Subject: Six-axis arm with camera for board inspection

Hello,

We are a specialist maker of inspection cells for electronics factories. We sell through dealers, who install and service the cells themselves. For the next cell we need a small six-axis industrial arm with an inspection camera at its wrist, so that one station can view circuit boards from above and from every side. We plan on 1,200 arms a year.

The arm must carry 4 kg and reach 605 mm from the base's axis to the wrist centre. The wrist must allow load moments of 6.66 N m about J4 and J5 and 3.13 N m about J6. We need ±0.03 mm repeatability, at least 250°/s on the first three joints and at least 290°/s on the wrist joints. The base should turn 150° each way, the elbow fold forward by 140° and the last joint turn 300° each way, or more. Complete with camera, the arm may weigh 32 kg, so that two people can lift it.

It stands on four M10 bolts on a 160 mm square. The foot must fit a 230 mm square plate. Only the connector end may overhang it, at the rear, by 60 mm at most, unplugged. The tool face is ISO 9409-1-31.5-4-M5, and other tools must fit there once the camera is off. We supply the camera (29 x 29 x 42 mm, C-mount), its 16 mm lens and a 60 mm ring light. Camera and light take 24 V, and the camera needs gigabit network.

Amplifiers and stop circuit are in our 200 V cabinet. The arm works indoors and must meet IP40, with no cable outside it between base and wrist. Every joint must hold when power fails. The first three need end stops that withstand their drives' full torque.

Dealers have hand tools only. They must be able to find zero again, and to change any battery without losing it.

Regards,
Product management

The designer's answer:

**What the arm has to hold**

1. **Worst load case.** With the arm level and stretched, the payload loads J2 with 4 x 9.81 x 0.605 + 6.66 = 30.4 N m. The arm's own weight adds about 42 N m, an estimate until the first arm is weighed. J1 carries no weight in torque, only inertia: about 4.1 kg m² stretched, also an estimate.

2. **Six axes with no offset at the shoulder.** J2 crosses J1's axis 345 mm above the floor. The upper arm is 305 mm and the forearm 300 mm, which gives the 605 mm. J4 and J5 meet at the wrist centre. A four-axis arm with a vertical tool axis would be simpler, but couldn't tilt the camera to see a board's sides.

**Forks, so that gear and cables share a joint**

3. **J2, J3 and J5 sit in forks.** The gear sits in the inner link with its output bolted to the far cheek, and a hollow pivot in the near cheek carries a ball bearing. A single cheek would be lighter, but gear and harness would then compete for the same centre. At J2 the two bearings are 92 mm apart, so J1's peak of 178 N m puts 178 / 0.092 = 1.9 kN on each. A 6810 bears over 6 kN at rest.

4. **Motors go where there is width.** On J3's axis, a 97 mm motor and a 29 mm gear would need 126 mm in an elbow 96 mm wide. At J5, 64 + 17 = 81 mm would have to fit a 62 mm drum. Both motors therefore lie beside their joint and drive by belt. J1, J2 and J4 have frameless motors built round the gear's axis. The shafts of J1 and J4 are hollow for the harness.

5. **Strain wave gears throughout.** They have almost no backlash, and their crossed roller bearings carry the next link. The drive's mean torque is what motor and gear both bear:

| Joint | Needed, N m | Mean / peak, N m | Ratio |
|---|---|---|---|
| J1 | inertia only | 75 / 178 | 81 |
| J2 | 72 | 87 / 217 | 121 |
| J3 | about 31 | 52 / 107 | 110 with belt |
| J4 | about 7.3 | 18 / 54 | 81 |
| J5 | about 7.3 | 7.7 / 19 | 104 with belt |
| J6 | 3.13 | 3.5 / 8.3 | 50 |

   At its peak J1 reaches full speed in 4.1 x 7.4 / 178 = 0.17 s. J1's 425°/s needs 425 x 81 / 6 = 5,740 rpm, and the other motors run close to that. Every motor has a spring-applied brake. J2's holds 1.3 x 121 = 157 N m at the joint.

**Stops that outlast the drives**

6. **Pins instead of stop bolts.** J2's peak torque gives 217 / 0.05 = 4.3 kN on a stop 50 mm out, 7.5 mm from its seat. That would stress an M8 bolt to about 1,230 MPa at its thread root, and even class 12.9 yields at 1,080. A 20 mm steel pin sees 41 MPa. J3 has a 14 mm pin on 44 mm, which sees 54 MPa. C45 yields above 300. Both run in tracks that end in urethane pads.

7. **J1's stop may fold.** An M10 bolt head meets a buffered steel post at 104 mm radius. Peak torque puts less than 50 N m on the post's root, which yields at 118 N m. A full-speed crash bends the post, and it is replaced.

**A harness that twists inside the arm**

8. **One route from panel to wrist.** The harness parts at plugs in the upper arm. It runs through tubes at J1 and J4 and through the hollow pivots at J2, J3 and J5, tied on both sides of each joint. The twist is spread over length: 170° over 298 mm at J1, and 270° over 465 mm at J4, with a full loop in the elbow. Loose PTFE wires and thin screened pairs stand this better than a jacketed cable. I allow 20 N of pull at a tie.

9. **Network through the last joint.** A flat-cable rotary joint turns 400° each way, for ±360° of travel. A slip ring would turn endlessly, which nobody asked for, and would put sliding contacts in a gigabit line. The rotary joint moves the tool face out to 130 mm from J5. A 4 kg tool may therefore have its centre of mass 6.66 / 39.2 = 170 mm from J5, or 40 mm in front of the face.

10. **Connections.** One 42-contact socket takes 18 phase, 12 brake and 5 encoder lines. Two M12 sockets take network and 24 V. Two battery cells back up the encoders, each on its own plug, so one can be changed while the other keeps the positions.

**Making 1,200 a year**

- **Links:** A356 sand castings, machined and painted, with main walls of 4.5 to 7 mm. Cores form the closed hollows, which a die could not release. Milled from solid, the upper arm would start as a 166 x 140 x 451 mm block of 28 kg.
- **Covers:** PC-ABS, injection moulded. One forearm cover fits both sides.
- **Drive housings and most tool parts:** 6061, turned or milled. The anodised ones are the flange sleeve, tool head and camera bracket.
- **Shafts:** 42CrMo4, hardened, with all seats ground in one holding.
- **Caps, pivots, stop pins and tool flange:** C45, turned and blackened.
- **Panel, lids, cable brackets and motor plates:** DC01 sheet, laser cut, some of it bent.
- **Small parts:** cable tubes sawn from stainless tube, cable bushes turned from acetal, stop pads and buffers moulded in urethane, and J1's stop block laser cut from S355 plate.
- **Bought:** gears, motors, brakes, encoders, bearings, belts, seals, sockets and the rotary joint.
- Four M5 ports and a 16 mm hole in the forearm fork are blanked.

**Assembly and service**

1. Build the three frameless drives on the bench.
2. Bolt J1 into the base and add the shoulder. Draw the harness up through J1, then close floor and lid.
3. Slide the upper arm's hub between the cheeks. Fit cap, pivot and stop pin from outside.
4. Add the elbow in the same way, then J3's motor and belt.
5. Plug in J4 while the forearm root is held off the elbow. Bolt on the root, then the fork.
6. Fit wrist, J5 motor and belt. Plug in J6 in front of the wrist and push it home.
7. Add flange, panel, covers and camera.
8. For zero, a 5 mm pin passes through J2, J3, J5 and J6, and a 5 mm key fits notches at J1 and J4.

**Check against the brief**

- Payload 4 kg: met in holding torque at every joint, with the arm's own weight as estimated.
- Reach: met, 605 mm.
- Load moments: met at rest, with 7.3 of 18 N m at J4 and 3.13 of 3.5 at J6. J5 is the tightest, with 7.7 - 6.66 = 1.04 N m left for the wrist's own weight of about 0.6 N m. Its mean torque in motion has to be worked out before release.
- Repeatability: to be tested.
- Speed: 283°/s at the slowest main joint and 327°/s at the slowest wrist joint, if the motors hold 5,740 rpm; to be tested. Greased gears of size 25 are usually rated to 5,600 rpm, so J1 and J2 have to be limited to 414 and 277°/s, still above the 250 asked.
- Travel: met, with 170° at J1, 155° at the elbow and 360° at J6.
- Mass: estimated at 28.9 kg; to be weighed on the first arm.
- Foot and overhang: met. The foot is about 200 mm square, and the connector box with its socket overhangs by 163 - 115 = 48 mm.
- Tool face, camera and 24 V: met. The network is wired to the camera, but gigabit speed through its plugs and the rotary joint is to be tested. The camera bracket uses the tool face and comes off with four screws, once the camera is out of it.
- IP40: to be tested. The turning seams at J1 and J4 are 1 mm wide, the same as the test wire, with a closed floor and a sealed gear behind them.
- Internal cabling: met. Only three short leads show, at the camera.
- Holding without power: brakes on all six; to be tested. At J3 and J5 the brake acts through the belt, so a torn belt would leave the joint unheld. The service manual therefore has dealers check both belts, under the far covers, every six months and change them every two years. They prop forearm and wrist before a belt comes off or anyone reaches under. After a belt change they set that joint's zero again with the pin, because its encoder sits on the motor, ahead of the belt. Both intervals are my assumption, until worn belts come back from service.
- End stops: met at peak torque.
- Zero: met at J1, J2, J3 and J5, with pin and key. J4 and J6 have no stops, so key and pin also fit a full turn away, where harness or flat cable could tear. A plain mark would repeat every turn, so both joints need an indicator that tells the turns apart. It isn't in the model yet and must be added.
- Batteries: one cell keeps the positions while the other is changed. Whether the leads let the panel out far enough is to be tested.

**Trade-offs and open points**

- J5's gear reaches full life at about 5.4 N m. A wrist that always carries 6.66 N m wears sooner, at about (5.4 / 7.3)³ = 0.4 of that life. This stays open: the buyer must say how often it will, and if often, J5 needs a larger gear.
- The J5 and J6 motors are short builds made to order.
- J2's and J3's pins and pads don't survive a full-speed crash elastically. They are changed, and their seats inspected. Whether the cast seats still stop the arm in such a crash is open, and needs a sum before release.
- The harnesses are wearing parts.
- The upper arm is hard to feed in casting, so its first castings are X-rayed before they are machined.
- The tool post has only 1.25 mm of metal outside its screw holes, because the standard puts them close to the rim.

design.py (build123d, millimetres) builds the pieces and their assembly, and ends with product, the parts list, where each made piece names the folder of its shop programs. Its other words: bodies: what moves as one, the first standing still; joins: how the copies of a body hold; joints: a tree, each at 0 in the pose drawn; couples: gears, screws, belts and cables; order: each copy with the way it comes from, and how far; show: about six seconds of the product at work; stands: false if it is held, hung or bolted down; mounted: what a wall, door or bench holds; yearly: how many are made in a year; spec: the ratings, loads, sizes and flows of such a product; drives: what moves each axis; tools: tool points with their payload; harnesses: wires and cables with their ends, holds and runs, cut to length. Part 1 of 5:

FILE: design.py
"""Six-axis industrial arm, 605 mm reach and 4 kg payload, with a wired flange and an inspection camera.

Each link is drawn upright in its own frame: z along the link, +x to its rear, +y on the geared (far) side, -y on the cable (near) side.
"""

import math
from bisect import bisect
from collections import defaultdict, namedtuple
from contextlib import contextmanager
from functools import cache

from build123d import *


# ---------------------------------------------------------------- axes
J2_HEIGHT, UPPER_ARM, ELBOW_OFFSET, FOREARM, FLANGE_FACE = 345, 305, 10, 300, 70
J1_SEAM, ROOT_SEAM, J4_SEAM, SEAM_GAP = 180, 97, 176, 1
FORK = FOREARM - J4_SEAM
POSE = {"J1": 0, "J2": -33, "J3": 105, "J4": 0, "J5": 14, "J6": 0}  # from upright, forward is positive
RANGE = {"J1": (-170, 170), "J2": (-120, 120), "J3": (-125, 155), "J4": (-270, 270), "J5": (-120, 120), "J6": (-360, 360)}
OVERRUN = 0.5  # the stop pins of J2 and J3 meet their pads so many degrees beyond the range
GAUGE = 5  # at zero, a pin of this size passes through J2, J3, J5 and J6, and a key lies in the notches of J1 and J4

# ---------------------------------------------------------------- shop sizes
DRAFT, STOCK, LEAD_IN, PIN_LEAD_IN, PLAY, TIGHT, BOND = 0.03, 1.5, 0.5, 0.3, 0.03, 0.02, 0.06
PITCH = {2: 0.4, 2.5: 0.45, 3: 0.5, 4: 0.7, 5: 0.8, 6: 1, 8: 1.25, 10: 1.5}
CLEARANCE = {2: 2.4, 2.5: 2.9, 3: 3.4, 4: 4.5, 5: 5.5, 6: 6.6, 8: 9, 10: 11}
CAP_HEAD = {2: (3.8, 1.5), 2.5: (4.5, 2), 3: (5.5, 2.5), 4: (7, 3), 5: (8.5, 4), 8: (13, 6), 10: (16, 8)}  # ISO 4762: head, key
BUTTON_HEAD = {3: (5.7, 2), 4: (7.6, 2.5), 5: (9.5, 3), 6: (10.5, 4), 8: (14, 5)}  # ISO 7380: head, key
EARTH_LUG = 1  # room under an earth screw for its toothed ring lug
SEAL_SLOPE = 76  # the lead-in for an O-ring, from the face
UP, DOWN, FAR, NEAR, REAR, FRONT = Rot(0, 0, 0), Rot(180, 0, 0), Rot(-90, 0, 0), Rot(90, 0, 0), Rot(0, 90, 0), Rot(0, -90, 0)
SIDES = ((1, FAR), (-1, NEAR))
ON_FLOOR = (Align.CENTER, Align.CENTER, Align.MIN)

# ---------------------------------------------------------------- skins
# A row: z, front and rear at mid-width, front and rear crease, half width at the creases, half width at the crown, rounding of the creases.
SHOULDER_ROWS = ((178, -95, 95, -69.5, 69.5, 69.5, 95, 25), (204, -94, 97, -69, 72, 69.5, 95, 25), (235, -83, 101, -56, 74, 74, 95, 20),
                 (266, -68, 97, -47, 69, 79, 95, 14), (302, -80, 98, -54, 66, 80, 95, 11), (J2_HEIGHT, -98, 98, -64, 64, 81, 95, 9))
ARM_ROWS = ((0, -83, 83, -79, 79, 56, 58, 5), (45, -82, 73, -77, 69, 56, 58, 5), (102, -66, 70, -59, 65, 55.5, 58, 5), (129, -62, 69, -53, 64, 61, 70, 7),
            (154, -60, 69, -48, 63, 70, 83, 10), (184, -60, 68, -46, 63, 75, 90, 10), (232, -63, 66, -50, 60, 80, 94, 10), (UPPER_ARM, -63, 63, -56, 56, 82, 94.5, 10))
ELBOW_ROWS = ((0, -60, 60, -57, 57, 47, 48, 7), (50, -50, 61, -47, 58, 46, 48, 8), (ROOT_SEAM, -43, 61, -40, 57, 45, 48, 9), (177, -38, 58, -34, 54, 44, 47.5, 10))
FORK_ROWS = ((-STOCK, -48, 48, -44, 44, 44, 47.5, 10), (70, -46, 46, -42, 42, 44, 47.5, 9), (FORK, -44, 44, -40, 40, 44, 47.5, 8))
Skin = namedtuple("Skin", "rows barrels wall")
SHOULDER, ARM, ELBOW, FOREARM_FORK = Skin(SHOULDER_ROWS, (-1,), 6), Skin(ARM_ROWS, (0, -1), 6), Skin(ELBOW_ROWS, (0,), 5), Skin(FORK_ROWS, (-1,), 4.5)

# A cover is what lies beyond its seat and inside its window (x, z, width, length, corner).
Cover = namedtuple("Cover", "skin seat window wall screw well floor screws")
SHOULDER_COVER = Cover(SHOULDER, 74, (2, 374, 156, 150, 44), 2.5, 4, 8.5, 2, ((0, 404), (-56, 330), (56, 330)))
ARM_COVER = Cover(ARM, 63, (5, 258, 142, 260, 40), 2.5, 4, 8.5, 2, ((-50, UPPER_ARM), (50, UPPER_ARM), (-36, 172), (58, 186)))
FORK_COVER = Cover(FOREARM_FORK, 38.5, (0, 84, 108, 184, 12), 2, 3, 6.4, 1.5, ((-37, 6.5), (37, 6.5), (-23, 150), (23, 150)))
COVER_GAP = 0.5

# ---------------------------------------------------------------- gears, motors and bearings
# Hat type strain wave gears with a crossed roller bearing; z runs from the flexspline's brim to the circular spline's face.
# The wave generator runs under the teeth, 0.5 inside the flexspline's mouth.
Gear = namedtuple("Gear", "size ring ring_height ring_circle ring_screws spline length out_circle out_screws screw cup pilot wave_bore wave_from wave_to wall brim_seal out_seal grams")
GEAR_25 = Gear(25, 110, 22, 102, 12, 85, 34, 77, 16, 4, 61, 66, 28, 21, 31, 6, 90, 68.5, (620, 560, 150))
GEAR_20 = Gear(20, 90, 19, 84, 12, 70, 29, 62, 16, 3, 49, 52, 16, 17, 26, 6, 72, 54.5, (370, 340, 100))
GEAR_17 = Gear(17, 80, 18, 74, 12, 60, 26, 54, 16, 3, 42, 45, 23, 17, 23, 6, 62, 47, (290, 230, 50))
GEAR_14 = Gear(14, 70, 11, 64, 8, 50, 17, 44, 8, 3, 33, 36, 9, 8, 14, 3.5, 52, 37.5, (170, 125, 35))
GEAR_J1 = GEAR_25._replace(wall=14)  # the shoulder's floor takes the tilting moment of the whole arm
PILOT_DEPTH, FLAT_DEPTH, OUT_THREAD, BRIM_CORD, OUT_CORD, CAP_SEAL = 2, 0.7, 8, 1.5, 1, 1.7
RUBBER_FIT, FLOAT = 0.25, 0.6  # oversize of rubber-cased seals; room behind a support bearing that takes up the lengths of the pieces round it
NIP, SLIDE = 0.006, 0.01  # interference of ball bearing seats, k5 and N7; play of an outer ring that a wave washer pushes, G6
WARM_NIP, CENTRED = 0.0004, 0.01  # interference a millimetre of the support bearings, which stay tight through 33 K of warming; play of what centres a gear or an encoder, h6
Ring = namedtuple("Ring", "bore outside width")
BEARINGS = {"MR115": Ring(5, 11, 4), "6800": Ring(10, 19, 5), "6805": Ring(25, 37, 7), "6806": Ring(30, 42, 7), "6808": Ring(40, 52, 7), "6810": Ring(50, 65, 7)}
Wave = namedtuple("Wave", "bore outside strip waves free room newtons")  # wave washers, by the bearing that they push
WAVES = {"MR115": Wave(8, 10.6, 0.12, 3, 0.9, 0.6, 8), "6800": Wave(15, 18.6, 0.2, 3, 1.6, 1, 16), "6805": Wave(30, 36.6, 0.35, 4, 2.2, 1.5, 72), "6806": Wave(34, 41.6, 0.4, 4, 2.3, 1.5, 97)}

# Built-in drives with a frameless motor: the large one turns J1 and J2, the small one J4; the shafts of J1 and J4 are hollow.
Drive = namedtuple("Drive", "name gear bearing housing stator stator_bore stator_length brake encoder inner_seal outer_seal tube watts grams")
LARGE = Drive("Large", GEAR_25, "6806", 88, 76, 48, 24, 56, 54, Ring(30, 40, 7), Ring(25, 32, 4), 20, 400, (430, 110, 125, 14, 25, 15, 12))
SMALL = Drive("Small", GEAR_17, "6805", 67, 56, 38, 20, 42, 42, Ring(25, 35, 7), Ring(20, 26, 4), 15, 100, (170, 55, 62, 6, 16, 8, 10))
HOUSING_FLANGE, HOUSING_NOSE, HOUSING_END, SHIELD_END, BRAKE_END, ENCODER_END = -6, 13, -32, -37, -51, -59
FRONT_BEARING, REAR_BEARING, BRAKE_DISC, BRAKE_HUB, CODE_RING, SHAFT_END, BRAKE_EAR = -4, -35.5, -43, -43.5, -52.5, -56, 3
HUB_TEETH, SNAP_RING, SNAP_GROOVE = 12, (1.75, 1.2), 0.4  # the snap ring's width and thickness, and the depth of its groove
SEAL_SEAT, SHAFT_TIP, SEAL_CONE = 2.2, 3, 2.3  # the outer lip seal's seat and the shaft's end, beyond the circular spline's face; length of the cone that opens the lip
TUBE_WALL, TUBE_MOUTH, TUBE_SEAT, TUBE_FLOAT = 1, 2.5, 6.5, 0.5  # the cable tube lies captive between the rounded mouths of cap and guide
GUIDE_FLANGE, GUIDE_END, GUIDE_SPIGOT, TUBE_BUSH = ENCODER_END - 4, ENCODER_END - 6, 6, (1.5, 5)  # the spigot is so much wider than the tube; wall and length of the bush
TERMINAL_ANGLE, BRAKE_ANGLE, ENCODER_ANGLE, SHIELD_ANGLE, EARTH_ANGLE = 60, -60, 90, 15, 174

# Servo motors with brake and encoder; z = 0 is the mounting face.
Servo = namedtuple("Servo", "joint watts frame body length pilot circle screw screws shaft shaft_length flange grams tapped", defaults=(False,))
SERVO_3 = Servo("J3", 200, 60, 58, 97, 50, 70, 5, 4, 11, 14, 4, (640, 230, 300, 70))  # standard 60 mm servo flange: pilot 50, four plain 5.5 holes on a circle of 70
SERVO_5 = Servo("J5", 50, 40, 40, 64, 30, 46, 3, 4, 6, 9, 4, (210, 60, 110, 30), tapped=True)  # made to order, with a tapped flange
SERVO_6 = Servo("J6", 33, 25, 24, 66, 20, 29, 2, 4, 5, 10, 2.5, (95, 25, 40, 12))
SERVO_PILOT, SERVO_BRAKE, SERVO_ENCODER = 2, 0.58, 0.82  # brake and encoder begin at these shares of the length
WRIST_TIE = Pos(-4, -16, -16) * Rot(0, 75, 0)  # the harness is tied to a bridge on the J6 servo's side
MOTOR_PLUG, BRAKE_PLUG, ENCODER_PLUG, NETWORK_PLUG = "Micro-Fit 2x2", "JST GH 2", "JST GH 6", "JST SH 9"  # Micro-Fit latches, and bears 600 V and 8.5 A
PLUGS = {"Micro-Fit 2x2": (6.9, 6.9, 6), "Micro-Fit 2x6": (18.9, 6.9, 6), "Micro-Fit 2x9": (27.9, 6.9, 6), "JST PH 2": (5.8, 4.5, 4.5), "JST PH 5": (11.8, 4.5, 4.5),
         "JST GH 2": (3.8, 4.2, 3), "JST GH 4": (6.3, 4.2, 3), "JST GH 6": (8.8, 4.2, 3), "JST SH 4": (5, 2.8, 2.5), "JST SH 9": (10, 2.8, 2.5)}

# Toothed belts, HTD 3M; y is the middle of the belt. The narrow one is slit to width from a sleeve.
Belt = namedtuple("Belt", "motor_teeth gear_teeth length width y set_screw")
BELT_PITCH, PITCH_LINE, BELT_BACK = 3, 0.38, 1.2
BELT_3, BELT_5 = Belt(30, 33, 381, 9, 69, 5), Belt(24, 25, 225, 4, 41.8, 3)
INPUT_SEAL = {GEAR_20: (Ring(14, 22, 4), 2.5, 5), GEAR_14: (Ring(7, 14, 2), 0, 1.5)}  # the lip seal; its seat and the outer bearing, from the circular spline's face
# Snap rings without lugs, as they sit in their grooves: they hold both rings of the outer bearing against their shoulders, so that it locates the shaft both ways.
BORE_RINGS, SHAFT_RINGS = {GEAR_20: Ring(16.1, 19.6, 1), GEAR_14: Ring(9, 11.6, 0.8)}, {GEAR_20: Ring(9.5, 12.1, 0.8), GEAR_14: Ring(4.7, 6.7, 0.5)}

# Hollow pivots opposite the gears: bearing, bolt circle, screw, flange thickness, y of the flange's seat, y of the bearing's outer face.
Pivot = namedtuple("Pivot", "joint bearing circle screw flange seat face")
PIVOT_2, PIVOT_3, PIVOT_5 = Pivot("J2", "6810", 64, 4, 5, 66, 57.5), Pivot("J3", "6808", 52, 3, 3, 56, 47.5), Pivot("J5", "6806", 44, 3, 2, 36.5, 31)
J5_COLLAR, J5_WAY = (30, -2.5, 0.6), 22  # the collar of J5's bush is sunk in the pivot (diameter, from, to), whose flange is cut open so wide for the harness
# A stop pin in the near cheek runs in a track in the next link, with a urethane pad at each end; floor is y of the track, side is y of the cheek's boss.
# Its seat takes the shear, and its flange (length, width, thickness) the moment, by two screws so far apart.
Stop = namedtuple("Stop", "joint pin boss radius angle floor side pad pad_height flange screw apart")
STOP_2 = Stop("J2", 20, 4, 50, 142, 47, 60, 6, 10, (50, 21, 6), 6, 34)
STOP_3 = Stop("J3", 14, 4.5, 44, 90, 39, 49.5, 4.5, 8, (40, 15, 5), 5, 26)

# ---------------------------------------------------------------- base
BASE_TOP, BASE_WALL, COLUMN_FOOT, COLUMN_TOP = J1_SEAM - SEAM_GAP, 7, 195, 188
FOOT, FOOT_HEIGHT, FOOT_CORNER, FOOT_HOLES, FOOT_DOWELS = 200, 14, 18, 160, ((-60, 90), (-60, -90))
BOX_END, BOX_WIDTH, BOX_TOP, BOX_EAVE, BOX_RIDGE = 130, 124, 165, 148, 114
J1_BRIM = J1_SEAM - GEAR_25.length
J1_STOP_RADIUS, BLOCK_SEAT, BLOCK_SCREWS = 104, 132, ((0, -23), (0, 23))
# The head of the stop bolt meets a buffer 0.6 degrees beyond the range. The block's post stays elastic under the drive's peak torque (46 of 118 N m);
# in a crash it folds at its root (200 N m, 12 kN at most), takes 114 J in 33 degrees of bend, and is replaced.
STOP_BLOCK, BLOCK_FOOT, BLOCK_POST, POST_ROOT, BUFFER = (20, 64, BASE_TOP - BLOCK_SEAT), 12, 10, 5, (18, 12, 4)
BLOCK_WELL, WELL_TOP, FACING = (STOP_BLOCK[0] + 1, STOP_BLOCK[1] + 12), 147, 0.8
FLOOR, FLOOR_SEAT, FLOOR_CIRCLE, FLOOR_THICKNESS = 182, 6, 170, 3
PANEL, PANEL_HEIGHT, PANEL_THICKNESS = (128, 114), 78, 4
PANEL_SCREWS = tuple((u, v) for u in (-57, 0, 57) for v in (-50, 50))
MAIN_SOCKET, MAIN_WINDOW, MAIN_SCREWS = 26, (36, 64), tuple((u, v) for u in (-16, 16) for v in (-41.5, 41.5))  # bulkhead housing of size 10B
TOOL_SOCKETS, PANEL_EARTHS, OUTSIDE_EARTH = ((-32, -24), (-32, 4)), ((-26, 30), (-40, 38)), (-36, -41)  # the earth screws' tips stand clear of the main socket's flange
BOARD, BOARD_AT, BOARD_HOLES, STANDOFF = (56, 40, 1.6), Pos(-62, 0) * Rot(0, 0, 90), tuple((x, y) for x in (-23, 23) for y in (-15, 15)), 10
BOARD_CORNER, BOARD_PLUGS = 2, {"J1": (-18, 0), "J2": (7, 0), "J3": (-15, -16), "J4": (13, -16)}  # pin 1 of the feed, the bus and the two batteries
BATTERY, BATTERY_AT, BATTERY_HOLES = (56, 16.5, 17), [Pos(x, 0) * Rot(0, 0, turn) for x, turn in ((-32, 90), (-15, -90))], ((-33, 0), (33, 0))
RISER, RISER_AT, RISER_HOLES = (26, 20, 43), -8, ((-18, -5), (-18, 5))  # foot, width, height
TRAY, TRAY_HEIGHT, TRAY_SCREWS = (84, 78, 21), 74, ((-25, 15), (25, 15))  # board and battery come out on it with the panel
STRAP_THICKNESS, ANGLE_THICKNESS, LONG_STRAP, SHORT_STRAP = 1.5, 3, 48, 15
STRAPS = {LONG_STRAP: (8, ANGLE_THICKNESS), SHORT_STRAP: (6, STRAP_THICKNESS)}  # width and thickness

# ---------------------------------------------------------------- shoulder
CHEEK, ROOF_OPENING, RIDGE, ROOF_SLOPES = 61, 90, (14, 246), (9, 31)  # the roof between the cheeks falls to the front and the rear, clear of the arm
FLARE = (92, 156, 12)  # along the arm when it lies right back, the cheeks open from here to there by so much
LID, LID_SCREWS = (66, 48, 110), (38, 45)  # front leg, rear leg and width; screws from the ridge and from the middle
LID_HOLE = 4  # wide for M3, as the lid is bent and lies on cast faces
LUG = (26, 26, 10)  # across, high, beyond the bolt
OVAL, OVAL_AT, OVAL_FLOOR, OVAL_SCREWS = (40, 21), (13, 205), 88, (-9, 9)
SHOULDER_FLOOR = ((52, GEAR_J1.wall + STOCK), (95, 8))  # radius and thickness
SHOULDER_EARTH = Pos(-44, -72, 319) * NEAR * Rot(0, 0, -75)
SHOULDER_STRAP = Pos(-30, -72, 311) * NEAR * Rot(0, 0, -51)

# ---------------------------------------------------------------- upper arm
PRONG, HUB_SIDE = 51, 58
ARM_GAP = ((-100, 2), (-35, 129), (5, 205.5), (26, 206), (100, 156), (100, 395), (-100, 395))
ARM_LINING = ((-100, -11), (-30, 127), (7, 200), (26, 200.5), (100, 150), (100, 395), (-100, 395))
SCOOP = ((48, 95), (63, 170), (68, 370))  # radius and place along the folded forearm of the hollow in the web, in which it rolls
J3_MOTOR_X, J3_MOTOR_FACE, PLATES, BELT_TAKE_UP = 23, 58.7, {"J3": 4, "J5": 2}, 3
J3_HEAD_ROOM, J3_HEAD_DEPTH, J3_HEAD_WALL = 11, 3.3, 3  # the slots for the motor screws' heads: width, depth behind the flange, and the cast wall round them
J3_PLATE_SCREWS = ((-39, -8), (-30, 42), (18, 42))  # from the motor's axis
ARM_STRAP = Pos(10.6, -61, 266) * NEAR * Rot(0, 0, -135)
WINDOW_STRAP, LEAD_STRAP = Pos(-20, -61, 189) * NEAR * Rot(0, 0, -76), Pos(44, -61, 196) * NEAR * Rot(0, 0, -98)
ARM_EARTHS = [Pos(-36, -61, z) * NEAR * Rot(0, 0, turn) for z, turn in ((212, -80), (228, 70))]

# ---------------------------------------------------------------- elbow and forearm
ELBOW_SIDE, ELBOW_PLUG = 48, Pos(60, 0, 52) * REAR
EYE_SEAT, EYE_THREAD = 22, 13  # for an M8 eye bolt to DIN 580
ROOT_SPIGOT, ROOT_BORE, ROOT_SCREW_SQUARE, ROOT_GRIP = 86, 76, 72, 32
ELBOW_STRAP, J4_STRAP = Pos(-11, 6, -4) * NEAR * Rot(0, 0, 140), Pos(-5, 6, 11) * NEAR * Rot(0, 0, 100)
FORK_CHEEK, FORK_THROAT, FORK_BOX, FORK_WINDOW, CLOSING_CAP = 32.5, 81, 69, 62, 4
FORK_GAP = ((-70, 50), (-17, FORK_THROAT), (17, FORK_THROAT), (70, 50), (70, 190), (-70, 190))
J5_MOTOR_FACE, J5_PLATE_SCREWS = 35.5, ((-28, 0), (28, 0))
FORK_STRAP = Pos(-10, -35.5, 73) * NEAR * Rot(0, 0, -60)
FORK_EARTH, J5_GAUGE = Pos(-23, -35.5, 72.5) * NEAR * Rot(0, 0, -90), (31, 0)
AIR_PORTS, SIGNAL_PORT, SIGNAL_BORE = [Pos(46, y, 46) * REAR for y in (-6, 3, 12, 21)], Pos(46, -18, 20) * REAR, 16  # the outlets for air and signal lines are blanked

# ---------------------------------------------------------------- wrist and tool
DRUM, DRUM_SIDE, NOSE, NOSE_END = 82, 31, 54, 48
NOSE_ROOT = (57, 61)  # the casting is oval round the gear, and fullest over the duct
CRADLE, CRADLE_END = SERVO_6.body + 1, -31  # the J6 motor's room under the J5 gear is milled, so that no core shift thins the floor
J6_GEAR, J6_FROM, J6_COLLAR, J6_TO, J6_OUTPUT, J6_CIRCLE, J6_SPIGOT = 40, 38, 52, 62, 28, 14, 8
NOSE_CIRCLE, DUCT, J6_SCREWS = 47, (12, 4.5), 25  # the duct passes the tool's plugs; angle of the first of the gear's own screws
ISO_FLANGE, ISO_CIRCLE, ISO_BORE, ISO_PIN, ISO_DEPTH = 40, 31.5, 20, 5, 5.5  # ISO 9409-1-31.5-4-M5
SLEEVE, SLEEVE_STEP, SLEEVE_END = 62, 86, 108
ROTARY, ROTARY_FROM, POST_FLANGE, POST_END = 56, 94, 75, 116
HEAD, HEAD_FROM, HEAD_END = 56, 116, 130
HEAD_HUB, HEAD_WEB, HEAD_SPIGOT, HEAD_PIN, HEAD_PINS = 28, 5, 6, 3, ((0, -7), (0, 7))
SOCKET_BLOCK = (32, 50, 30, 98, 124)  # from and to the axis, width, from and to along it
BLOCK_COVER, BLOCK_COVER_SCREWS = 2, ((38, 117), (44.5, 104), (37, 108))  # the block's side covers; x and z of their screws
CAMERA, CAMERA_TOP, CAMERA_AXIS, CAMERA_SCREWS = 29, 21, 162, ((-18, 0), (3, 0))
CAMERA_BACK, SEAM = 4, 0.4  # the camera's back cover; width and depth of a seam in a bought housing
SHELF, LENS_END, LIGHT, LIGHT_TOP, LIGHT_HEIGHT = (-30, -25), -64, 60, -60, 24
LIGHT_POSTS = tuple((y, CAMERA_AXIS + z) for y in (-21, 21) for z in (-14, 14))


# ================================================================ modelling features
def section(z, x0, x1, c0, c1, cy, h, r):
    """Half of a link's outline at z, on the +y side, as two quarters of three curves each: rim, rounded crease, crowned side."""
    top, quarters = Vector((c0 + c1) / 2, h, z), []
    for x, c in ((x0, c0), (x1, c1)):
        way, rise, crease = math.copysign(1, c - top.X), (cy - 0.73 * r) / 2, Vector(c, cy, z)
        rim, side = Vector(x - way * rise * DRAFT, rise, z), Vector((top.X + c - way * 0.73 * r) / 2, h, z)
        a, b = (crease + (p - crease).normalized() * r for p in (rim, side))
        quarters.append([(Vector(x, 0, z), rim, a), (a, crease, b), (b, side, top)])
    return quarters


def curves(quarter):
    return [Edge.make_bezier(*(Vector(p.X, side * p.Y, p.Z) for p in poles)) for side in (1, -1) for poles in quarter]


def even(rows, level):
    """Rows at even steps, on curves that pass through the given ones without overshoot; they run level at the ends named."""
    rates = [[(v - u) / (b[0] - a[0]) for u, v in zip(a[1:], b[1:])] for a, b in zip(rows, rows[1:])]
    slopes = [rates[0], *([2 * p * q / (p + q) if p * q > 0 else 0 for p, q in zip(a, b)] for a, b in zip(rates, rates[1:])), rates[-1]]
    for end in level:
        slopes[end] = [0] * 7
    out, count = [], round((rows[-1][0] - rows[0][0]) / 16)
    for i in range(count + 1):
        z = rows[0][0] + (rows[-1][0] - rows[0][0]) * i / count
        k = min(bisect([r[0] for r in rows], z) - 1, len(rows) - 2)
        step = rows[k + 1][0] - rows[k][0]
        t = (z - rows[k][0]) / step
        out.append((z, *((1 + 2 * t) * (1 - t) ** 2 * a + t * (1 - t) ** 2 * step * p + t * t * (3 - 2 * t) * b + t * t * (t - 1) * step * q
                         for a, b, p, q in zip(rows[k][1:], rows[k + 1][1:], slopes[k], slopes[k + 1]))))
    return out


@cache
def limb(skin, wall=0):
    """A link's skin, lofted along z through its rows and revolved round the joints at its barrel ends; or the room one wall inside it."""
    rows = [(z, x0 + wall, x1 - wall, c0 + 0.85 * wall, c1 - 0.85 * wall, cy - 0.9 * wall, h - wall, r - 0.3 * wall) for z, x0, x1, c0, c1, cy, h, r in skin.rows]
    sections = [section(*row) for row in even(rows, skin.barrels)]
    faces, ends = list(Solid.make_loft([Wire(curves(front) + curves(rear)) for front, rear in sections]).faces().sort_by(Axis.Z)), []
    for end in skin.barrels:
        faces.pop(end)
        rear = sections[end][1]
        ends += [Face.revolve(edge, 180, Axis(rear[2][2], (0, -1 if end else 1, 0))) for edge in curves(rear)]
    return Solid(Shell(faces + ends)).fix()


def several(places):
    return [places] if isinstance(places, Location) else list(places)


def bolt_circle(place, d, count, first=None):
    """Places on a circle round the place's axis; unless the first angle is given, they straddle its x axis."""
    first = 180 / count if first is None else first
    return [place * Rot(0, 0, first + 360 * k / count) * Pos(d / 2, 0, 0) for k in range(count)]


def spots(place, points):
    return [place * Pos(u, v, 0) for u, v in points]


def rod(d, z0, z1, places=UP, mode=Mode.ADD):
    with Locations(*(place * Pos(0, 0, z0) for place in several(places))):
        Cylinder(d / 2, z1 - z0, align=ON_FLOOR, mode=mode)


def block(x0, x1, y0, y1, z0, z1, place=UP, mode=Mode.ADD):
    with Locations(place * Pos(x0, y0, z0)):
        Box(x1 - x0, y1 - y0, z1 - z0, align=Align.MIN, mode=mode)


def rounded(place, width, length, corner):
    with BuildSketch(Plane(place)) as outline:
        if 2 * corner == length:
            SlotOverall(width, length)
        else:
            RectangleRounded(width, length, corner)
    return outline.sketch


def pad(place, width, length, corner, z0, z1, mode=Mode.ADD):
    extrude(rounded(place * Pos(0, 0, z0), width, length, corner), z1 - z0, mode=mode)


def across(points, half, corner=0, blend=0, mode=Mode.ADD):
    """A side outline (x, z), extruded to both sides of the link's middle, and blended into its flanks."""
    with BuildSketch(Plane.XZ) as outline:
        Polygon(*points, align=None)
        if corner:
            fillet(outline.vertices(), corner)
    with BuildPart(mode=Mode.PRIVATE) as prism:
        extrude(outline.sketch, half, both=True)
        if blend:
            fillet(prism.edges().filter_by(Plane.XZ), blend)
    add(prism.part, mode=mode)


def spun(points, mode=Mode.ADD):
    """A profile (r, z), revolved about z."""
    with BuildSketch(Plane.XZ) as profile:
        Polygon(*points, align=None)
    revolve(profile.sketch, Axis.Z, mode=mode)


def hexagon(flats, z0, z1, mode=Mode.ADD):
    with BuildSketch(Plane.XY.offset(z0)) as outline:
        RegularPolygon(flats / 2, 6, major_radius=False)
    extrude(outline.sketch, z1 - z0, mode=mode)


def flatted_bore(d, flat, z0, z1, angle=0):
    """A bore with a flat, so far from the axis and so far round from +x."""
    with BuildSketch(Plane.XY.offset(z0)) as outline:
        Circle(d / 2)
        with PolarLocations(flat + d / 2, 1, angle):
            Rectangle(d, d, mode=Mode.SUBTRACT)
    extrude(outline.sketch, z1 - z0, mode=Mode.SUBTRACT)


def socket(mouth, plug, behind=1):
    """A keyed header whose mouth lies at the place."""
    width, height, depth = PLUGS[plug]
    block(-width / 2 - 0.8, width / 2 + 0.8, -height / 2 - 0.8, height / 2 + 0.8, -depth - behind, 0, mouth)
    block(-width / 2 - 0.1, width / 2 + 0.1, -height / 2 - 0.1, height / 2 + 0.1, -depth, 0, mouth, Mode.SUBTRACT)


# A turned piece: where it starts on z, its steps outside and inside as (diameter, up to z), the chamfer of its edges, a groove outside and a recess inside (diameter, from, to),
# and long lead-ins (z, change of diameter, length): a cone where a step ends outside, and a funnel where one begins inside.
Turned = namedtuple("Turned", "start outside inside edge groove recess cone funnel", defaults=((), LEAD_IN, None, None, None, None))


def contour(turned, inner=False):
    """The outer or inner contour (r, z) from start to end, with every free edge chamfered."""
    steps, way = (turned.inside or ((0, turned.outside[-1][1]),), -1) if inner else (turned.outside, 1)
    points, z = [], turned.start
    for k, (d, end) in enumerate(steps):
        drops = [way * (d - steps[n][0]) / 2 if 0 <= n < len(steps) else d for n in (k - 1, k + 1)]
        a, b = (max(drop if drop < 0.6 else min(turned.edge, drop / 2), 0) if d else 0 for drop in drops)  # a slight step is all chamfer
        first, last = [(d / 2 - way * a, z)] * (a != drops[0] or not d) + [(d / 2, z + a)] * bool(a), [(d / 2, end - b)] * bool(b) + [(d / 2 - way * b, end)] * (b != drops[1] or not d)
        if inner and turned.funnel and turned.funnel[0] == z:
            first = [((d + turned.funnel[1]) / 2, z), (d / 2, z + turned.funnel[2])]
        if not inner and turned.cone and turned.cone[0] == end:
            last = [(d / 2, end - turned.cone[2]), ((d - turned.cone[1]) / 2, end)]
        points += first + last
        z = end
    return points


# A machined feature: its places lie at its mouth, with z out of the work; over is the stock that stands above the mouth.
Cut = namedtuple("Cut", "kind name places size depth over inner through", defaults=(0, 0, False))


def drilled(name, places, d, depth, over=0.5):
    return Cut("drill", name, several(places), d, depth, over, through=True)


def countersunk(name, places, m, depth):
    return Cut("sink", name, several(places), CLEARANCE[m], depth, inner=2.24 * m, through=True)


def counterbored(name, places, d, depth, over=0.5):
    return Cut("counterbore", name, several(places), d, depth, over)


def tapped(name, places, m, depth, through=False, over=0.5):
    return Cut("tap", name, several(places), m, depth, over, through=through)


def reamed(name, places, d, depth, through=False):
    return Cut("ream", name, several(places), d, depth, through=through)


def bored(name, place, d, depth, cored=0, through=False):
    """An H7 seat with a lead-in."""
    return Cut("bore", name, [place], d, depth, inner=cored, through=through)


def milled(name, places, size, over, cored=0):
    """A floor at the place, round or (width, length, corner), cleared so high above it."""
    return Cut("pocket", name, several(places), size, 0, over, cored)


def milled_round(name, place, d, boss, over):
    """A floor round a boss that is left standing."""
    return Cut("island", name, [place], d, 0, over, boss)


def profiled(name, place, size, over):
    """An outline (width, length, corner) that is left of a round flange so thick."""
    return Cut("outline", name, [place], size, 0, over)


def back_faced(name, place, d, depth, hole):
    """A face so deep behind the place, cut from behind through a hole."""
    return Cut("back", name, [place], d, depth, STOCK + 0.5, hole)


def back_lead_in(name, place, d, depth):
    """The slope that an O-ring rides up, at the far end of a bore so deep."""
    return Cut("slope", name, [place], d, depth, inner=d + 2 * LEAD_IN)


def rounded_mouth(name, place, d, radius):
    return Cut("mouth", name, [place], d, radius)


def gauge_notch(rim):
    """A notch in a rim; the place lies on its edge, with x outward."""
    return milled("gauge notch", rim * Pos(2, 0, -4), (10, GAUGE, 2.25), 4.5)


def grooved(name, place, radius, width, sweep, over):
    return Cut("arc", name, [place], (radius, width, sweep), 0, over)


def flatted(name, d, z0, z1, angle=0):
    """A flat on a shaft, so far round from +x."""
    return Cut("flat", name, [Rot(0, 0, angle) * Pos(d / 2 - FLAT_DEPTH, 0, (z0 + z1) / 2) * REAR], (z1 - z0, d), 0, FLAT_DEPTH + 0.1)


def pilot_hole(cut):
    """Diameter and depth of the drilled hole under a thread or a reamed seat."""
    if cut.kind == "tap":
        return round(cut.size - PITCH[cut.size] + 0.01, 1), cut.depth + 2 * PITCH[cut.size]
    return round(cut.size - (0.2 if cut.size < 13 else 0.5), 1), cut.depth + 1


def removed(cut):
    """What one cut takes away, about its own mouth."""
    with BuildPart() as chips:
        if cut.kind == "arc":
            radius, width, sweep = cut.size
            with BuildSketch():
                SlotArc(Edge.make_circle(radius, start_angle=0, end_angle=sweep), width)
            extrude(amount=cut.over, dir=(0, 0, 1))
        elif cut.kind == "flat":
            Box(*cut.size, cut.over, align=ON_FLOOR)
        elif cut.kind == "outline":
            rod(2 * cut.size[0], 0, cut.over)
            pad(UP, *cut.size, 0, cut.over, Mode.SUBTRACT)
        elif isinstance(cut.size, tuple):
            pad(UP, *cut.size, 0, cut.over)
        elif cut.kind == "island":
            rod(cut.size, 0, cut.over)
            rod(cut.inner, 0, cut.over, mode=Mode.SUBTRACT)
        elif cut.kind == "back":
            rod(cut.size, -cut.depth - cut.over, -cut.depth)
        elif cut.kind == "slope":
            with Locations((0, 0, -cut.depth)):
                Cone(cut.inner / 2, cut.size / 2 - LEAD_IN, 2 * LEAD_IN * math.tan(math.radians(SEAL_SLOPE)), align=ON_FLOOR)
        elif cut.kind == "mouth":
            with BuildSketch(Plane.XZ):
                Rectangle(cut.size / 2 + cut.depth, cut.depth, align=(Align.MIN, Align.MAX))
                with Locations((cut.size / 2 + cut.depth, -cut.depth)):
                    Circle(cut.depth, mode=Mode.SUBTRACT)
            revolve(axis=Axis.Z)
        else:
            r, end = cut.size / 2, -cut.depth - 0.5 * cut.through
            lead = {"bore": LEAD_IN, "ream": PIN_LEAD_IN, "sink": cut.inner / 2 - r}.get(cut.kind)
            mouth = [(0, 0), (r + lead, 0), (r, -lead)] if lead else [(0, cut.over), (r, cut.over)]
            floor = [(0, end)]
            if cut.kind in ("tap", "ream") and not cut.through:
                d, depth = pilot_hole(cut)
                floor = [(d / 2, end), (d / 2, -depth), (0, -depth - d / 2 * math.tan(math.radians(20)))]
            spun([*mouth, (r, end), *floor])
    return chips.solid()


def machine(cuts):
    """Takes the cuts off the piece: faces, then bores, then holes."""
    for kinds in (("pocket", "island", "outline", "back", "flat"), ("bore", "arc", "counterbore"), ("drill", "sink", "tap", "ream", "slope", "mouth")):
        if chips := [shape.moved(place) for cut in cuts if cut.kind in kinds for shape in [removed(cut)] for place in cut.places]:
            add(chips, mode=Mode.SUBTRACT)


def turned_piece(turned, cuts=()):
    with BuildPart() as piece:
        spun(contour(turned) + contour(turned, inner=True)[::-1])
        if turned.groove:
            d, z0, z1 = turned.groove
            spun([(d / 2, z0), (d, z0), (d, z1), (d / 2, z1)], Mode.SUBTRACT)
        if turned.recess:
            rod(*turned.recess, mode=Mode.SUBTRACT)
        machine(cuts)
    return piece.part


def cast_piece(outside, cores, cuts):
    with BuildPart() as piece:
        add(outside)
        for core in cores:
            add(core, mode=Mode.SUBTRACT)
        machine(cuts)
    return piece.part


def flat_piece(sketch, thickness, cuts=()):
    with BuildPart() as piece:
        extrude(sketch, thickness)
        machine(cuts)
    return piece.part


def level(z, turn=UP):
    return Pos(0, 0, z) * turn


# ================================================================ where the drives sit
def pulley_radius(teeth):
    return teeth * BELT_PITCH / math.tau - PITCH_LINE


def belt_centres(belt):
    return (belt.length - BELT_PITCH * (belt.motor_teeth + belt.gear_teeth) / 2) / 2


def ring_pilot(gear):
    """What slides into the gear's seat."""
    return gear.ring - CENTRED


def ring_places(gear, place):
    return bolt_circle(place, gear.ring_circle, gear.ring_screws, 0)


def out_places(gear, place):
    return bolt_circle(place, gear.out_circle, gear.out_screws)


J2_BRIM, J3_BRIM, J5_BRIM = CHEEK - 1 - GEAR_25.length, PRONG - 1 - GEAR_20.length, FORK_CHEEK - 0.5 - GEAR_14.length
J4_BRIM = J4_SEAM - GEAR_17.length
J1_SEAT = level(J1_BRIM)
J2_SEAT, J2_OUT = Pos(0, J2_BRIM, 0) * FAR * Rot(0, 0, -90), Pos(0, J2_BRIM, J2_HEIGHT) * FAR
J3_SEAT, J3_OUT = Pos(0, J3_BRIM, 0) * FAR, Pos(0, J3_BRIM, UPPER_ARM) * FAR
J4_SEAT, J4_OUT = Pos(ELBOW_OFFSET, 0, J4_BRIM) * Rot(0, 0, -90), level(-GEAR_17.length)
J5_SEAT, J5_OUT = Pos(0, J5_BRIM, 0) * FAR * Rot(0, 0, 180 / GEAR_14.ring_screws), Pos(0, J5_BRIM, FORK) * FAR  # the ring's screws straddle the J6 motor
BELT_3_LEAN = math.degrees(math.asin(J3_MOTOR_X / belt_centres(BELT_3)))
J3_MOTOR = Pos(J3_MOTOR_X, J3_MOTOR_FACE, UPPER_ARM - belt_centres(BELT_3) * math.cos(math.radians(BELT_3_LEAN))) * FAR
J5_MOTOR = Pos(0, J5_MOTOR_FACE, FORK - belt_centres(BELT_5)) * FAR
J3_PLATE_SLOTS = tuple((x, -z) for x, z in J3_PLATE_SCREWS)
J3_HEAD_FLOORS = [J3_MOTOR * Pos(hole.position) * Rot(0, 0, 90) for hole in bolt_circle(level(-SERVO_3.flange - J3_HEAD_DEPTH), SERVO_3.circle, SERVO_3.screws)]  # x along the belt's take-up
INPUT_BOSS = {GEAR_20: ("6800", 8), GEAR_14: ("MR115", 6)}  # the input shaft's inner bearing and the height of its boss


def output_cuts(gear, out):
    """The far cheek of a fork, clamped between a gear's output and its cap."""
    face = out * level(gear.length + gear.wall)
    return [milled("seat of the output cap", face, gear.spline + 4, 2, gear.pilot - 4),
            bored("pilot of the output cap", face, gear.pilot, gear.wall + 2, gear.pilot - 4),
            back_faced("face for the gear's output", face, gear.spline + 6, gear.wall, gear.pilot),
            drilled("output screws", out_places(gear, face), CLEARANCE[gear.screw], gear.wall)]


def pivot_spigot(pivot):
    return BEARINGS[pivot.bearing].bore + 3


def pivot_seat(pivot, z):
    return Pos(0, -pivot.seat, z) * NEAR


def pivot_cuts(pivot, z, cheek):
    """The near cheek of a fork, which holds the hollow pivot."""
    face, d = pivot_seat(pivot, z), pivot_spigot(pivot)
    return [milled("seat of the pivot", face, pivot.circle + 2 * pivot.screw + 4, 2, d - 4),
            bored("pilot of the pivot", face, d, pivot.seat - cheek + 1, d - 4, through=True),
            tapped("pivot screws", bolt_circle(face, pivot.circle, 4), pivot.screw, pivot.seat - cheek, through=True)]


def support_cuts(pivot):
    """The seat of the ball bearing that runs on a hollow pivot."""
    face, bearing = Pos(0, -pivot.face, 0) * NEAR, BEARINGS[pivot.bearing]
    return [milled("face round the support bearing", face, bearing.outside + 4, 2, bearing.outside - 6),
            bored("support bearing", face, round(bearing.outside * (1 - WARM_NIP), 3), bearing.width, bearing.outside - 6)]


def stop_seat(stop, pivot, z):
    return pivot_seat(pivot, z) * Rot(0, 0, stop.angle) * Pos(stop.radius, 0, stop.boss) * Rot(0, 0, 90)


def gauge_hole(stop, face, depth, through=False):
    """It lies midway between the ends of the track."""
    return reamed("gauge pin", face * Rot(0, 0, stop.angle + 180 - sum(RANGE[stop.joint]) / 2) * Pos(stop.radius - 4, 0), GAUGE, depth, through)


def stop_screws(stop, place):
    return bolt_circle(place, stop.apart, 2, 0)


def stop_outline(stop, margin=0):
    length, width, _ = stop.flange
    return length + 2 * margin, width + 2 * margin, width / 2 + margin


def stop_cuts(stop, pivot, z, cheek):
    seat, depth = stop_seat(stop, pivot, z), pivot.seat + stop.boss - stop.side
    return [milled("seat of the stop pin's flange", seat, stop_outline(stop, 1), 5), reamed("stop pin", seat, stop.pin, depth, through=True),
            tapped("stop pin screws", stop_screws(stop, seat), stop.screw, depth, through=True),
            gauge_hole(stop, pivot_seat(pivot, z) * level(STOCK), pivot.seat + STOCK - cheek, through=True)]


def track_ends(stop):
    """The angles of the middles of the track's round ends."""
    (low, high), beyond = RANGE[stop.joint], OVERRUN + math.degrees((stop.pad - 0.5) / stop.radius)
    return stop.angle - high - beyond, stop.angle - low + beyond


def pad_places(stop):
    """x points into the end of the track."""
    return [NEAR * Rot(0, 0, angle) * Pos(stop.radius, 0, stop.floor) * Rot(0, 0, turn) for angle, turn in zip(track_ends(stop), (-90, 90))]


def track_cuts(stop):
    start, end = track_ends(stop)
    return [grooved("track of the stop pin", NEAR * level(stop.floor) * Rot(0, 0, start), stop.radius, stop.pin + 1, end - start, stop.pad_height + 2),
            gauge_hole(stop, NEAR * level(stop.floor + stop.pad_height + 1), 7)]


def track_backing(stop):
    """The thicker wall behind the track."""
    with BuildPart() as ring:
        rod(2 * stop.radius + stop.pin + 22, stop.floor - 4.5, stop.side, NEAR)
        rod(2 * stop.radius - stop.pin - 10, 0, stop.side, NEAR, Mode.SUBTRACT)
    return ring.part


def stop_pin(stop, pivot):
    """z = 0 is the seat of its flange."""
    length, _, thickness = stop.flange
    shape = Turned(stop.floor + 1 - pivot.seat - stop.boss, ((stop.pin - TIGHT, 0), (length + 1.5, thickness)))
    return shape, [profiled("flange", UP, stop_outline(stop), thickness), drilled("stop pin screws", stop_screws(stop, level(thickness)), CLEARANCE[stop.screw], thickness)]


def make_stop_pad(stop):
    """A crescent that lines the end of the track and cups the pin."""
    r = (stop.pin + 1 - BOND) / 2
    with BuildPart() as crescent:
        with BuildSketch():
            Circle(r)
            with Locations((-stop.pad, 0)):
                Circle(r, mode=Mode.SUBTRACT)
            Rectangle(r, 2 * r, align=(Align.MAX, Align.CENTER), mode=Mode.SUBTRACT)
        extrude(amount=stop.pad_height, taper=0.7)
    return crescent.part


def belted_gear_cuts(gear, seat, side):
    """The pocket of a gear that is driven by a belt, with a boss for the input shaft's inner bearing."""
    name, height = INPUT_BOSS[gear]
    bearing, top = BEARINGS[name], seat * level(height)
    return [milled("room for the gear", top, gear.ring + 2, side - height + 1),
            milled_round("seat of the gear", seat, gear.ring, bearing.outside + 6, height),
            bored("input bearing", top, bearing.outside + SLIDE, bearing.width + WAVES[name].room),
            tapped("gear screws", ring_places(gear, seat), gear.screw, 7 if gear.size > 14 else 6, over=0)]


# ================================================================ base
PANEL_SEAT = Pos(BOX_END, 0, PANEL_HEIGHT) * REAR
FLOOR_FACE = level(FLOOR_SEAT, DOWN)
BLOCK_PLACE = Pos(J1_STOP_RADIUS + 2, 0, BLOCK_SEAT)
BLOCK_SOLE = level(STOP_BLOCK[0] / 2) * Plane.YZ.location.inverse()  # in the plate that it is cut from
DECK = J1_BRIM + 6
FOOT_BOLTS = tuple((u * FOOT_HOLES / 2, v * FOOT_HOLES / 2) for u in (-1, 1) for v in (-1, 1))
BASE_CUTS = [
    milled("mounting face", Pos(15, 0, 0) * DOWN, (FOOT + 46, FOOT + 10, 12), 3, 70),
    milled("recess of the floor plate", FLOOR_FACE, FLOOR + 2, FLOOR_SEAT, 150),
    tapped("floor screws", bolt_circle(FLOOR_FACE, FLOOR_CIRCLE, 4), 4, 9),
    counterbored("seats of the foot bolts", spots(level(FOOT_HEIGHT), FOOT_BOLTS), 22, STOCK),
    drilled("foot bolts", spots(DOWN, FOOT_BOLTS), CLEARANCE[10], FOOT_HEIGHT),
    reamed("locating pins", spots(DOWN, FOOT_DOWELS), 6, 8),
    milled("rim of the column", level(BASE_TOP), COLUMN_TOP + 6, 3, COLUMN_TOP - 20),
    milled("deck", level(DECK), GEAR_25.ring + 8, 2, LARGE.housing),
    bored("seat of the J1 drive", level(DECK), GEAR_25.ring, DECK - J1_BRIM - HOUSING_FLANGE, LARGE.housing),
    tapped("gear screws", ring_places(GEAR_25, J1_SEAT * level(HOUSING_FLANGE)), 4, 8.5, over=0),
    milled("seat of the stop block", BLOCK_PLACE, (*BLOCK_WELL, 6.5), WELL_TOP - BLOCK_SEAT + 1),
    tapped("stop block screws", spots(BLOCK_PLACE, BLOCK_SCREWS), 8, 13, through=True), gauge_notch(Rot(0, 0, 90) * Pos(COLUMN_TOP / 2, 0, BASE_TOP)),
    milled("seat of the panel", PANEL_SEAT, (170, 136, 12), 5, 60),
    tapped("panel screws", spots(PANEL_SEAT, PANEL_SCREWS), 4, 9, through=True)]

def base_outside():
    with BuildPart() as outside:
        spun([(0, -2), (COLUMN_FOOT / 2, -2), (COLUMN_TOP / 2, BASE_TOP + 2), (0, BASE_TOP + 2)])
        loft([rounded(level(-2), FOOT + 0.6, FOOT + 0.6, FOOT_CORNER), rounded(level(FOOT_HEIGHT), FOOT, FOOT, FOOT_CORNER)])
        with BuildPart() as box:
            loft([rounded(Pos(BOX_END - 48, 0, -2), 105, BOX_WIDTH + 6, 6), rounded(Pos(BOX_END - 48, 0, BOX_TOP), 99, BOX_WIDTH, 6)])
            across([(BOX_RIDGE, BOX_TOP), (BOX_END + 3, BOX_EAVE - 3), (BOX_END + 3, BOX_TOP)], BOX_WIDTH, mode=Mode.SUBTRACT)
            (width, length), x = BLOCK_WELL, BLOCK_PLACE.position.X
            loft([rounded(Pos(x, 0, WELL_TOP), 80, length + 2, 6), rounded(Pos(x, 0, BOX_TOP + 1), 80, length + 4, 6)], mode=Mode.SUBTRACT)
            loft([rounded(Pos(x, 0, z), width - 2 * STOCK - draft, length - 2 * STOCK - draft, 5) for z, draft in ((BLOCK_SEAT + STOCK, 1), (WELL_TOP + 1, 0))], mode=Mode.SUBTRACT)
    return outside.part


def base_cores():
    inner, hub = COLUMN_TOP / 2 - BASE_WALL, GEAR_25.ring / 2
    with BuildPart() as core:
        spun([(0, -25), (COLUMN_FOOT / 2 - BASE_WALL - 1, -25), (COLUMN_FOOT / 2 - BASE_WALL, -2), (inner, BASE_TOP + 2), (inner - 1, BASE_TOP + 20), (0, BASE_TOP + 20)])
        across([(40, 9), (BOX_END - 9, 9), (BOX_END - 9, BOX_EAVE - 1), (BOX_RIDGE - 4, BOX_TOP - BASE_WALL), (40, BOX_TOP - BASE_WALL)], BOX_WIDTH / 2 - 6, 4, 3)
        pad(PANEL_SEAT, PANEL[0] - 26, PANEL[1] - 26, 8, -12, 20)
        spun([(LARGE.housing / 2 + 2, J1_BRIM - 19), (hub + 4, J1_BRIM - 19), (hub + 8, J1_BRIM), (inner + 7, J1_BRIM), (inner + 7, BOX_TOP), (inner + 0.3, BOX_TOP), (inner - 3, DECK + STOCK),
              (hub - 2, DECK + STOCK), (hub - 2, J1_BRIM - 4), (LARGE.housing / 2 + 2, J1_BRIM - 4)], Mode.SUBTRACT)
        rod(16, -20, 6, bolt_circle(FLOOR_FACE, FLOOR_CIRCLE + 4, 4), Mode.SUBTRACT)
        pad(BLOCK_PLACE * Pos(2, 0), BLOCK_WELL[0] + 16, BLOCK_WELL[1] + 12, 4, -BASE_WALL, STOP_BLOCK[2] - 12, Mode.SUBTRACT)
        pad(BLOCK_PLACE * Pos(-12, 0), 24, BLOCK_WELL[1] + 12, 1, WELL_TOP - BASE_WALL - BLOCK_SEAT, DECK - BLOCK_SEAT, Mode.SUBTRACT)
        for side in (-1, 1):
            pad(BLOCK_PLACE * Pos(-14, side * (BLOCK_WELL[1] / 2 + 2)), 20, 8, 1, DECK - BLOCK_SEAT, BOX_TOP - BLOCK_SEAT, Mode.SUBTRACT)
        rod(16, -13, 0, spots(BLOCK_PLACE, BLOCK_SCREWS), Mode.SUBTRACT)
    return [core.part]


def make_base():
    return cast_piece(base_outside(), base_cores(), BASE_CUTS)


FLOOR_CUTS = [tapped("riser screws", spots(Pos(RISER_AT, 0, FLOOR_THICKNESS), RISER_HOLES), 3, FLOOR_THICKNESS, through=True)]


def floor_plate_flat():
    with BuildSketch() as flat:
        Circle(FLOOR / 2)
        with PolarLocations(FLOOR_CIRCLE / 2, 4, 45):
            Circle(CLEARANCE[4] / 2, mode=Mode.SUBTRACT)
    return flat.sketch


BLOCK_CUTS = [milled("sole", BLOCK_SOLE * DOWN, (STOP_BLOCK[0] + 8, STOP_BLOCK[1] + 12, 8.5), FACING),
              counterbored("seats of the screws", spots(BLOCK_SOLE * level(BLOCK_FOOT + FACING), BLOCK_SCREWS), 15, FACING),
              drilled("stop block screws", spots(BLOCK_SOLE * level(BLOCK_FOOT), BLOCK_SCREWS), CLEARANCE[8], BLOCK_FOOT)]


def stop_block_flat():
    """Foot and post, with stock under the sole and under the screws' heads."""
    with BuildSketch() as flat:
        with Locations((0, BLOCK_FOOT / 2)):
            Rectangle(STOP_BLOCK[1], BLOCK_FOOT + 2 * FACING)
        Rectangle(BLOCK_POST, STOP_BLOCK[2], align=(Align.CENTER, Align.MIN))
        fillet(flat.vertices().sort_by_distance((0, BLOCK_FOOT))[:2], POST_ROOT)
    return flat.sketch


def make_stop_block():
    return flat_piece(stop_block_flat(), STOP_BLOCK[0], BLOCK_CUTS)


def make_buffer():
    """Bonded to the stop block's post, it faces the travel."""
    with BuildPart() as buffer:
        extrude(rounded(UP, *BUFFER[:2], 1.5), BUFFER[2], taper=2)
    return buffer.part


def make_floor_plate():
    return flat_piece(floor_plate_flat(), FLOOR_THICKNESS, FLOOR_CUTS)


PANEL_CUTS = [tapped("socket screws", spots(Pos(MAIN_SOCKET, 0, PANEL_THICKNESS), MAIN_SCREWS), 4, PANEL_THICKNESS, through=True),
              tapped("tray screws", [Pos(PANEL_HEIGHT - TRAY_HEIGHT - z, y, PANEL_THICKNESS) for y, z in TRAY_SCREWS], 3, PANEL_THICKNESS, through=True),
              tapped("earth screws", spots(level(PANEL_THICKNESS), PANEL_EARTHS), 4, PANEL_THICKNESS, through=True),
              tapped("outside earth terminal", Pos(*OUTSIDE_EARTH, PANEL_THICKNESS), 5, PANEL_THICKNESS, through=True)]


def panel_flat():
    with BuildSketch() as flat:
        RectangleRounded(*PANEL, 6)
        with Locations(*PANEL_SCREWS):
            Circle(CLEARANCE[4] / 2, mode=Mode.SUBTRACT)
        with Locations((MAIN_SOCKET, 0)):
            RectangleRounded(*MAIN_WINDOW, 3, mode=Mode.SUBTRACT)
        with Locations(*TOOL_SOCKETS):
            Circle(8.1, mode=Mode.SUBTRACT)  # M16 panel thread of an M12 socket
    return flat.sketch


def make_panel():
    return flat_piece(panel_flat(), PANEL_THICKNESS, PANEL_CUTS)


RISER_NECK = (8, 10, 4)  # width and length of the neck that takes the tie, and the head above it


def angle_bracket(foot, width, height):
    t = ANGLE_THICKNESS
    with BuildPart() as bracket:
        with BuildSketch(Plane.XZ) as side:
            Polygon((-foot, 0), (t, 0), (t, height), (0, height), (0, t), (-foot, t), align=None)
            fillet(side.vertices().sort_by_distance((0, t))[0], t)
            fillet(side.vertices().sort_by_distance((t, 0))[0], 2 * t)
        extrude(amount=width / 2, both=True)
    return bracket.part


TRAY_CUTS = [tapped("battery screws", [hole for at in BATTERY_AT for hole in spots(at * level(ANGLE_THICKNESS), BATTERY_HOLES)], 3, ANGLE_THICKNESS, through=True),
             drilled("standoffs", spots(BOARD_AT * level(ANGLE_THICKNESS), BOARD_HOLES), 4.2, ANGLE_THICKNESS)]
TRAY_PLACES = [Pos(0, y, z) * FRONT for y, z in TRAY_SCREWS]


def make_battery_tray():
    with BuildPart() as tray:
        add(angle_bracket(*TRAY))
        rod(CLEARANCE[3], -ANGLE_THICKNESS, 0, TRAY_PLACES, Mode.SUBTRACT)
        machine(TRAY_CUTS)
    return tray.part


def make_cable_riser():
    (foot, width, height), (neck, length, head), t = RISER, RISER_NECK, ANGLE_THICKNESS
    with BuildPart() as riser:
        add(angle_bracket(foot, width, height))
        for y0, y1 in ((-width, -neck / 2), (neck / 2, width)):
            block(-1, t + 1, y0, y1, height - head - length, height - head, mode=Mode.SUBTRACT)
        rod(CLEARANCE[3], 0, t, spots(UP, RISER_HOLES), Mode.SUBTRACT)
    return riser.part


def strap_flat(reach):
    """A tongue that the harness is tied to, so far from its screw; the head keeps the tie on."""
    with BuildSketch() as flat:
        Circle(STRAPS[reach][0] / 2 + 1.5)
        with Locations((reach / 2 + 2.5, 0)):
            Rectangle(reach + 5, STRAPS[reach][0])
        with Locations((reach + 5.5, 0)):
            RectangleRounded(3, STRAPS[reach][0] + 3, 1)
        Circle(CLEARANCE[3] / 2, mode=Mode.SUBTRACT)
    return flat.sketch


def make_cable_strap(reach):
    return flat_piece(strap_flat(reach), STRAPS[reach][1])


def make_battery_board():
    with BuildPart() as board:
        pad(UP, *BOARD[:2], BOARD_CORNER, 0, BOARD[2])
        rod(3.2, 0, BOARD[2], spots(UP, BOARD_HOLES), Mode.SUBTRACT)
    return board.part


# ================================================================ covers
def cover_seat(cover, side, turn):
    x, z = cover.window[:2]
    return Pos(x, side * cover.seat, z) * turn


def cover_screws(cover, side, turn):
    return [Pos(x, side * cover.seat, z) * turn for x, z in cover.screws]


def cover_cuts(cover, depth, over=12):
    return [cut for side, turn in SIDES for cut in (milled("seat of the cover", cover_seat(cover, side, turn), cover.window[2:], over, 40),
                                                    tapped("cover screws", cover_screws(cover, side, turn), cover.screw, depth))]


def open_for_covers(cover):
    """Takes both covers off a link's skin, and leaves stock on their seats."""
    width, length, corner = cover.window[2:]
    for side, turn in SIDES:
        pad(cover_seat(cover, side, turn), width - 2 * STOCK, length - 2 * STOCK, corner - STOCK, STOCK, 50, Mode.SUBTRACT)


def open_room(cover, lip=2):
    """The room inside a link, opened straight out through both seats, within the covers' windows."""
    width, length, corner = cover.window[2:]
    with BuildPart() as room:
        add(limb(cover.skin, cover.skin.wall))
        block(-150, 150, lip - cover.seat, cover.seat - lip, -100, 500, mode=Mode.INTERSECT)
        for mouth, (side, turn) in zip(room.faces().filter_by(Plane.XZ).sort_by(Axis.Y, reverse=True), SIDES):
            with BuildPart():
                extrude(mouth, 25)
                pad(cover_seat(cover, side, turn), width - 10, length - 10, corner - 5, -5, 30, Mode.INTERSECT)
    return room.part


def end_wall(cover, z):
    """Trims a forearm cover at the turning seam, with draft."""
    if cover is FORK_COVER:
        block(-70, 70, -5, 30, -30, 0, Pos(0, cover.seat, z) * Rot(1.5, 0, 0), Mode.SUBTRACT)


def cover_outside(cover):
    width, length, corner = cover.window[2:]
    with BuildPart() as outside:
        add(limb(cover.skin))
        pad(cover_seat(cover, 1, FAR), width - 2 * COVER_GAP, length - 2 * COVER_GAP, corner - COVER_GAP, 0, 50, Mode.INTERSECT)
        end_wall(cover, 0)
    return outside.part


def cover_room(cover):
    """The hollow of a cover, round the bosses of its screw wells."""
    with BuildPart() as room:
        add(limb(cover.skin, cover.wall))
        block(-150, 150, cover.seat - 1, 150, -100, 500, mode=Mode.INTERSECT)
        end_wall(cover, cover.wall)
        with Locations(*cover_screws(cover, 1, FAR)):
            Cone(cover.well / 2 + 1.7, cover.well / 2 + 2.4, 40, align=ON_FLOOR, mode=Mode.SUBTRACT)
    return room.part


def cover_wells(cover):
    hole, well = CLEARANCE[cover.screw] / 2, cover.well / 2
    with BuildPart() as pin:
        spun([(0, 0), (hole, 0), (hole, cover.floor), (well, cover.floor), (well + 0.7, 40), (0, 40)])
    return [pin.solid().moved(place) for place in cover_screws(cover, 1, FAR)]


@cache
def make_cover(cover):
    with BuildPart() as shell:
        add(cover_outside(cover))
        add(cover_room(cover), mode=Mode.SUBTRACT)
        add(cover_wells(cover), mode=Mode.SUBTRACT)
    return shell.part


def make_near_cover(cover):
    with BuildPart() as shell:
        add(make_cover(cover))
        mirror(about=Plane.XZ, mode=Mode.REPLACE)
    return shell.part


# ================================================================ shoulder
ROOF = [Pos(RIDGE[0], 0, RIDGE[1]) * Rot(0, side * slope, 0) for side, slope in zip((-1, 1), ROOF_SLOPES)]
LID_PLACES = [spots(slope, [(side * LID_SCREWS[0], y) for y in (-LID_SCREWS[1], LID_SCREWS[1])]) for side, slope in zip((-1, 1), ROOF)]
SHOULDER_FOOT = level(J1_SEAM, DOWN)
LUG_PLACE = Pos(-J1_STOP_RADIUS, 0, J1_SEAM) * DOWN
OVAL_PLACES = [Pos(OVAL_AT[0], side * OVAL_FLOOR, OVAL_AT[1]) * turn for side, turn in SIDES]
SHOULDER_CUTS = [
    milled("foot", SHOULDER_FOOT, 232, 4.5, GEAR_25.pilot - 4),
    bored("pilot of the J1 cap", SHOULDER_FOOT, GEAR_25.pilot, GEAR_J1.wall + 2, GEAR_25.pilot - 4),
    back_faced("seat of the J1 cap", SHOULDER_FOOT, GEAR_25.spline + 4, GEAR_J1.wall, GEAR_25.pilot),
    back_lead_in("pilot of the J1 cap", SHOULDER_FOOT, GEAR_25.pilot, GEAR_J1.wall),
    drilled("J1 output screws", out_places(GEAR_25, SHOULDER_FOOT), CLEARANCE[4], GEAR_J1.wall),
    gauge_notch(Rot(0, 0, 90) * Pos(COLUMN_TOP / 2, 0) * SHOULDER_FOOT),
    tapped("J1 stop bolt", LUG_PLACE, 10, 18.5), tapped("cable strap", SHOULDER_STRAP, 3, 7.5),
    milled("seat of the earth lug", SHOULDER_EARTH, 13, 2), tapped("earth screw", SHOULDER_EARTH, 4, 7.6),
    *(tapped("lid screws", places, 3, SHOULDER.wall, through=True) for places in LID_PLACES),
    *cover_cuts(SHOULDER_COVER, 7.5, over=22), *output_cuts(GEAR_25, J2_OUT), *pivot_cuts(PIVOT_2, J2_HEIGHT, CHEEK), *stop_cuts(STOP_2, PIVOT_2, J2_HEIGHT, CHEEK),
    *(cut for place in OVAL_PLACES for cut in (milled("oval recess", place, (*OVAL, OVAL[1] / 2), 8), tapped("lifting bracket screws", spots(place, [(u, 0) for u in OVAL_SCREWS]), 4, 8, through=True)))]
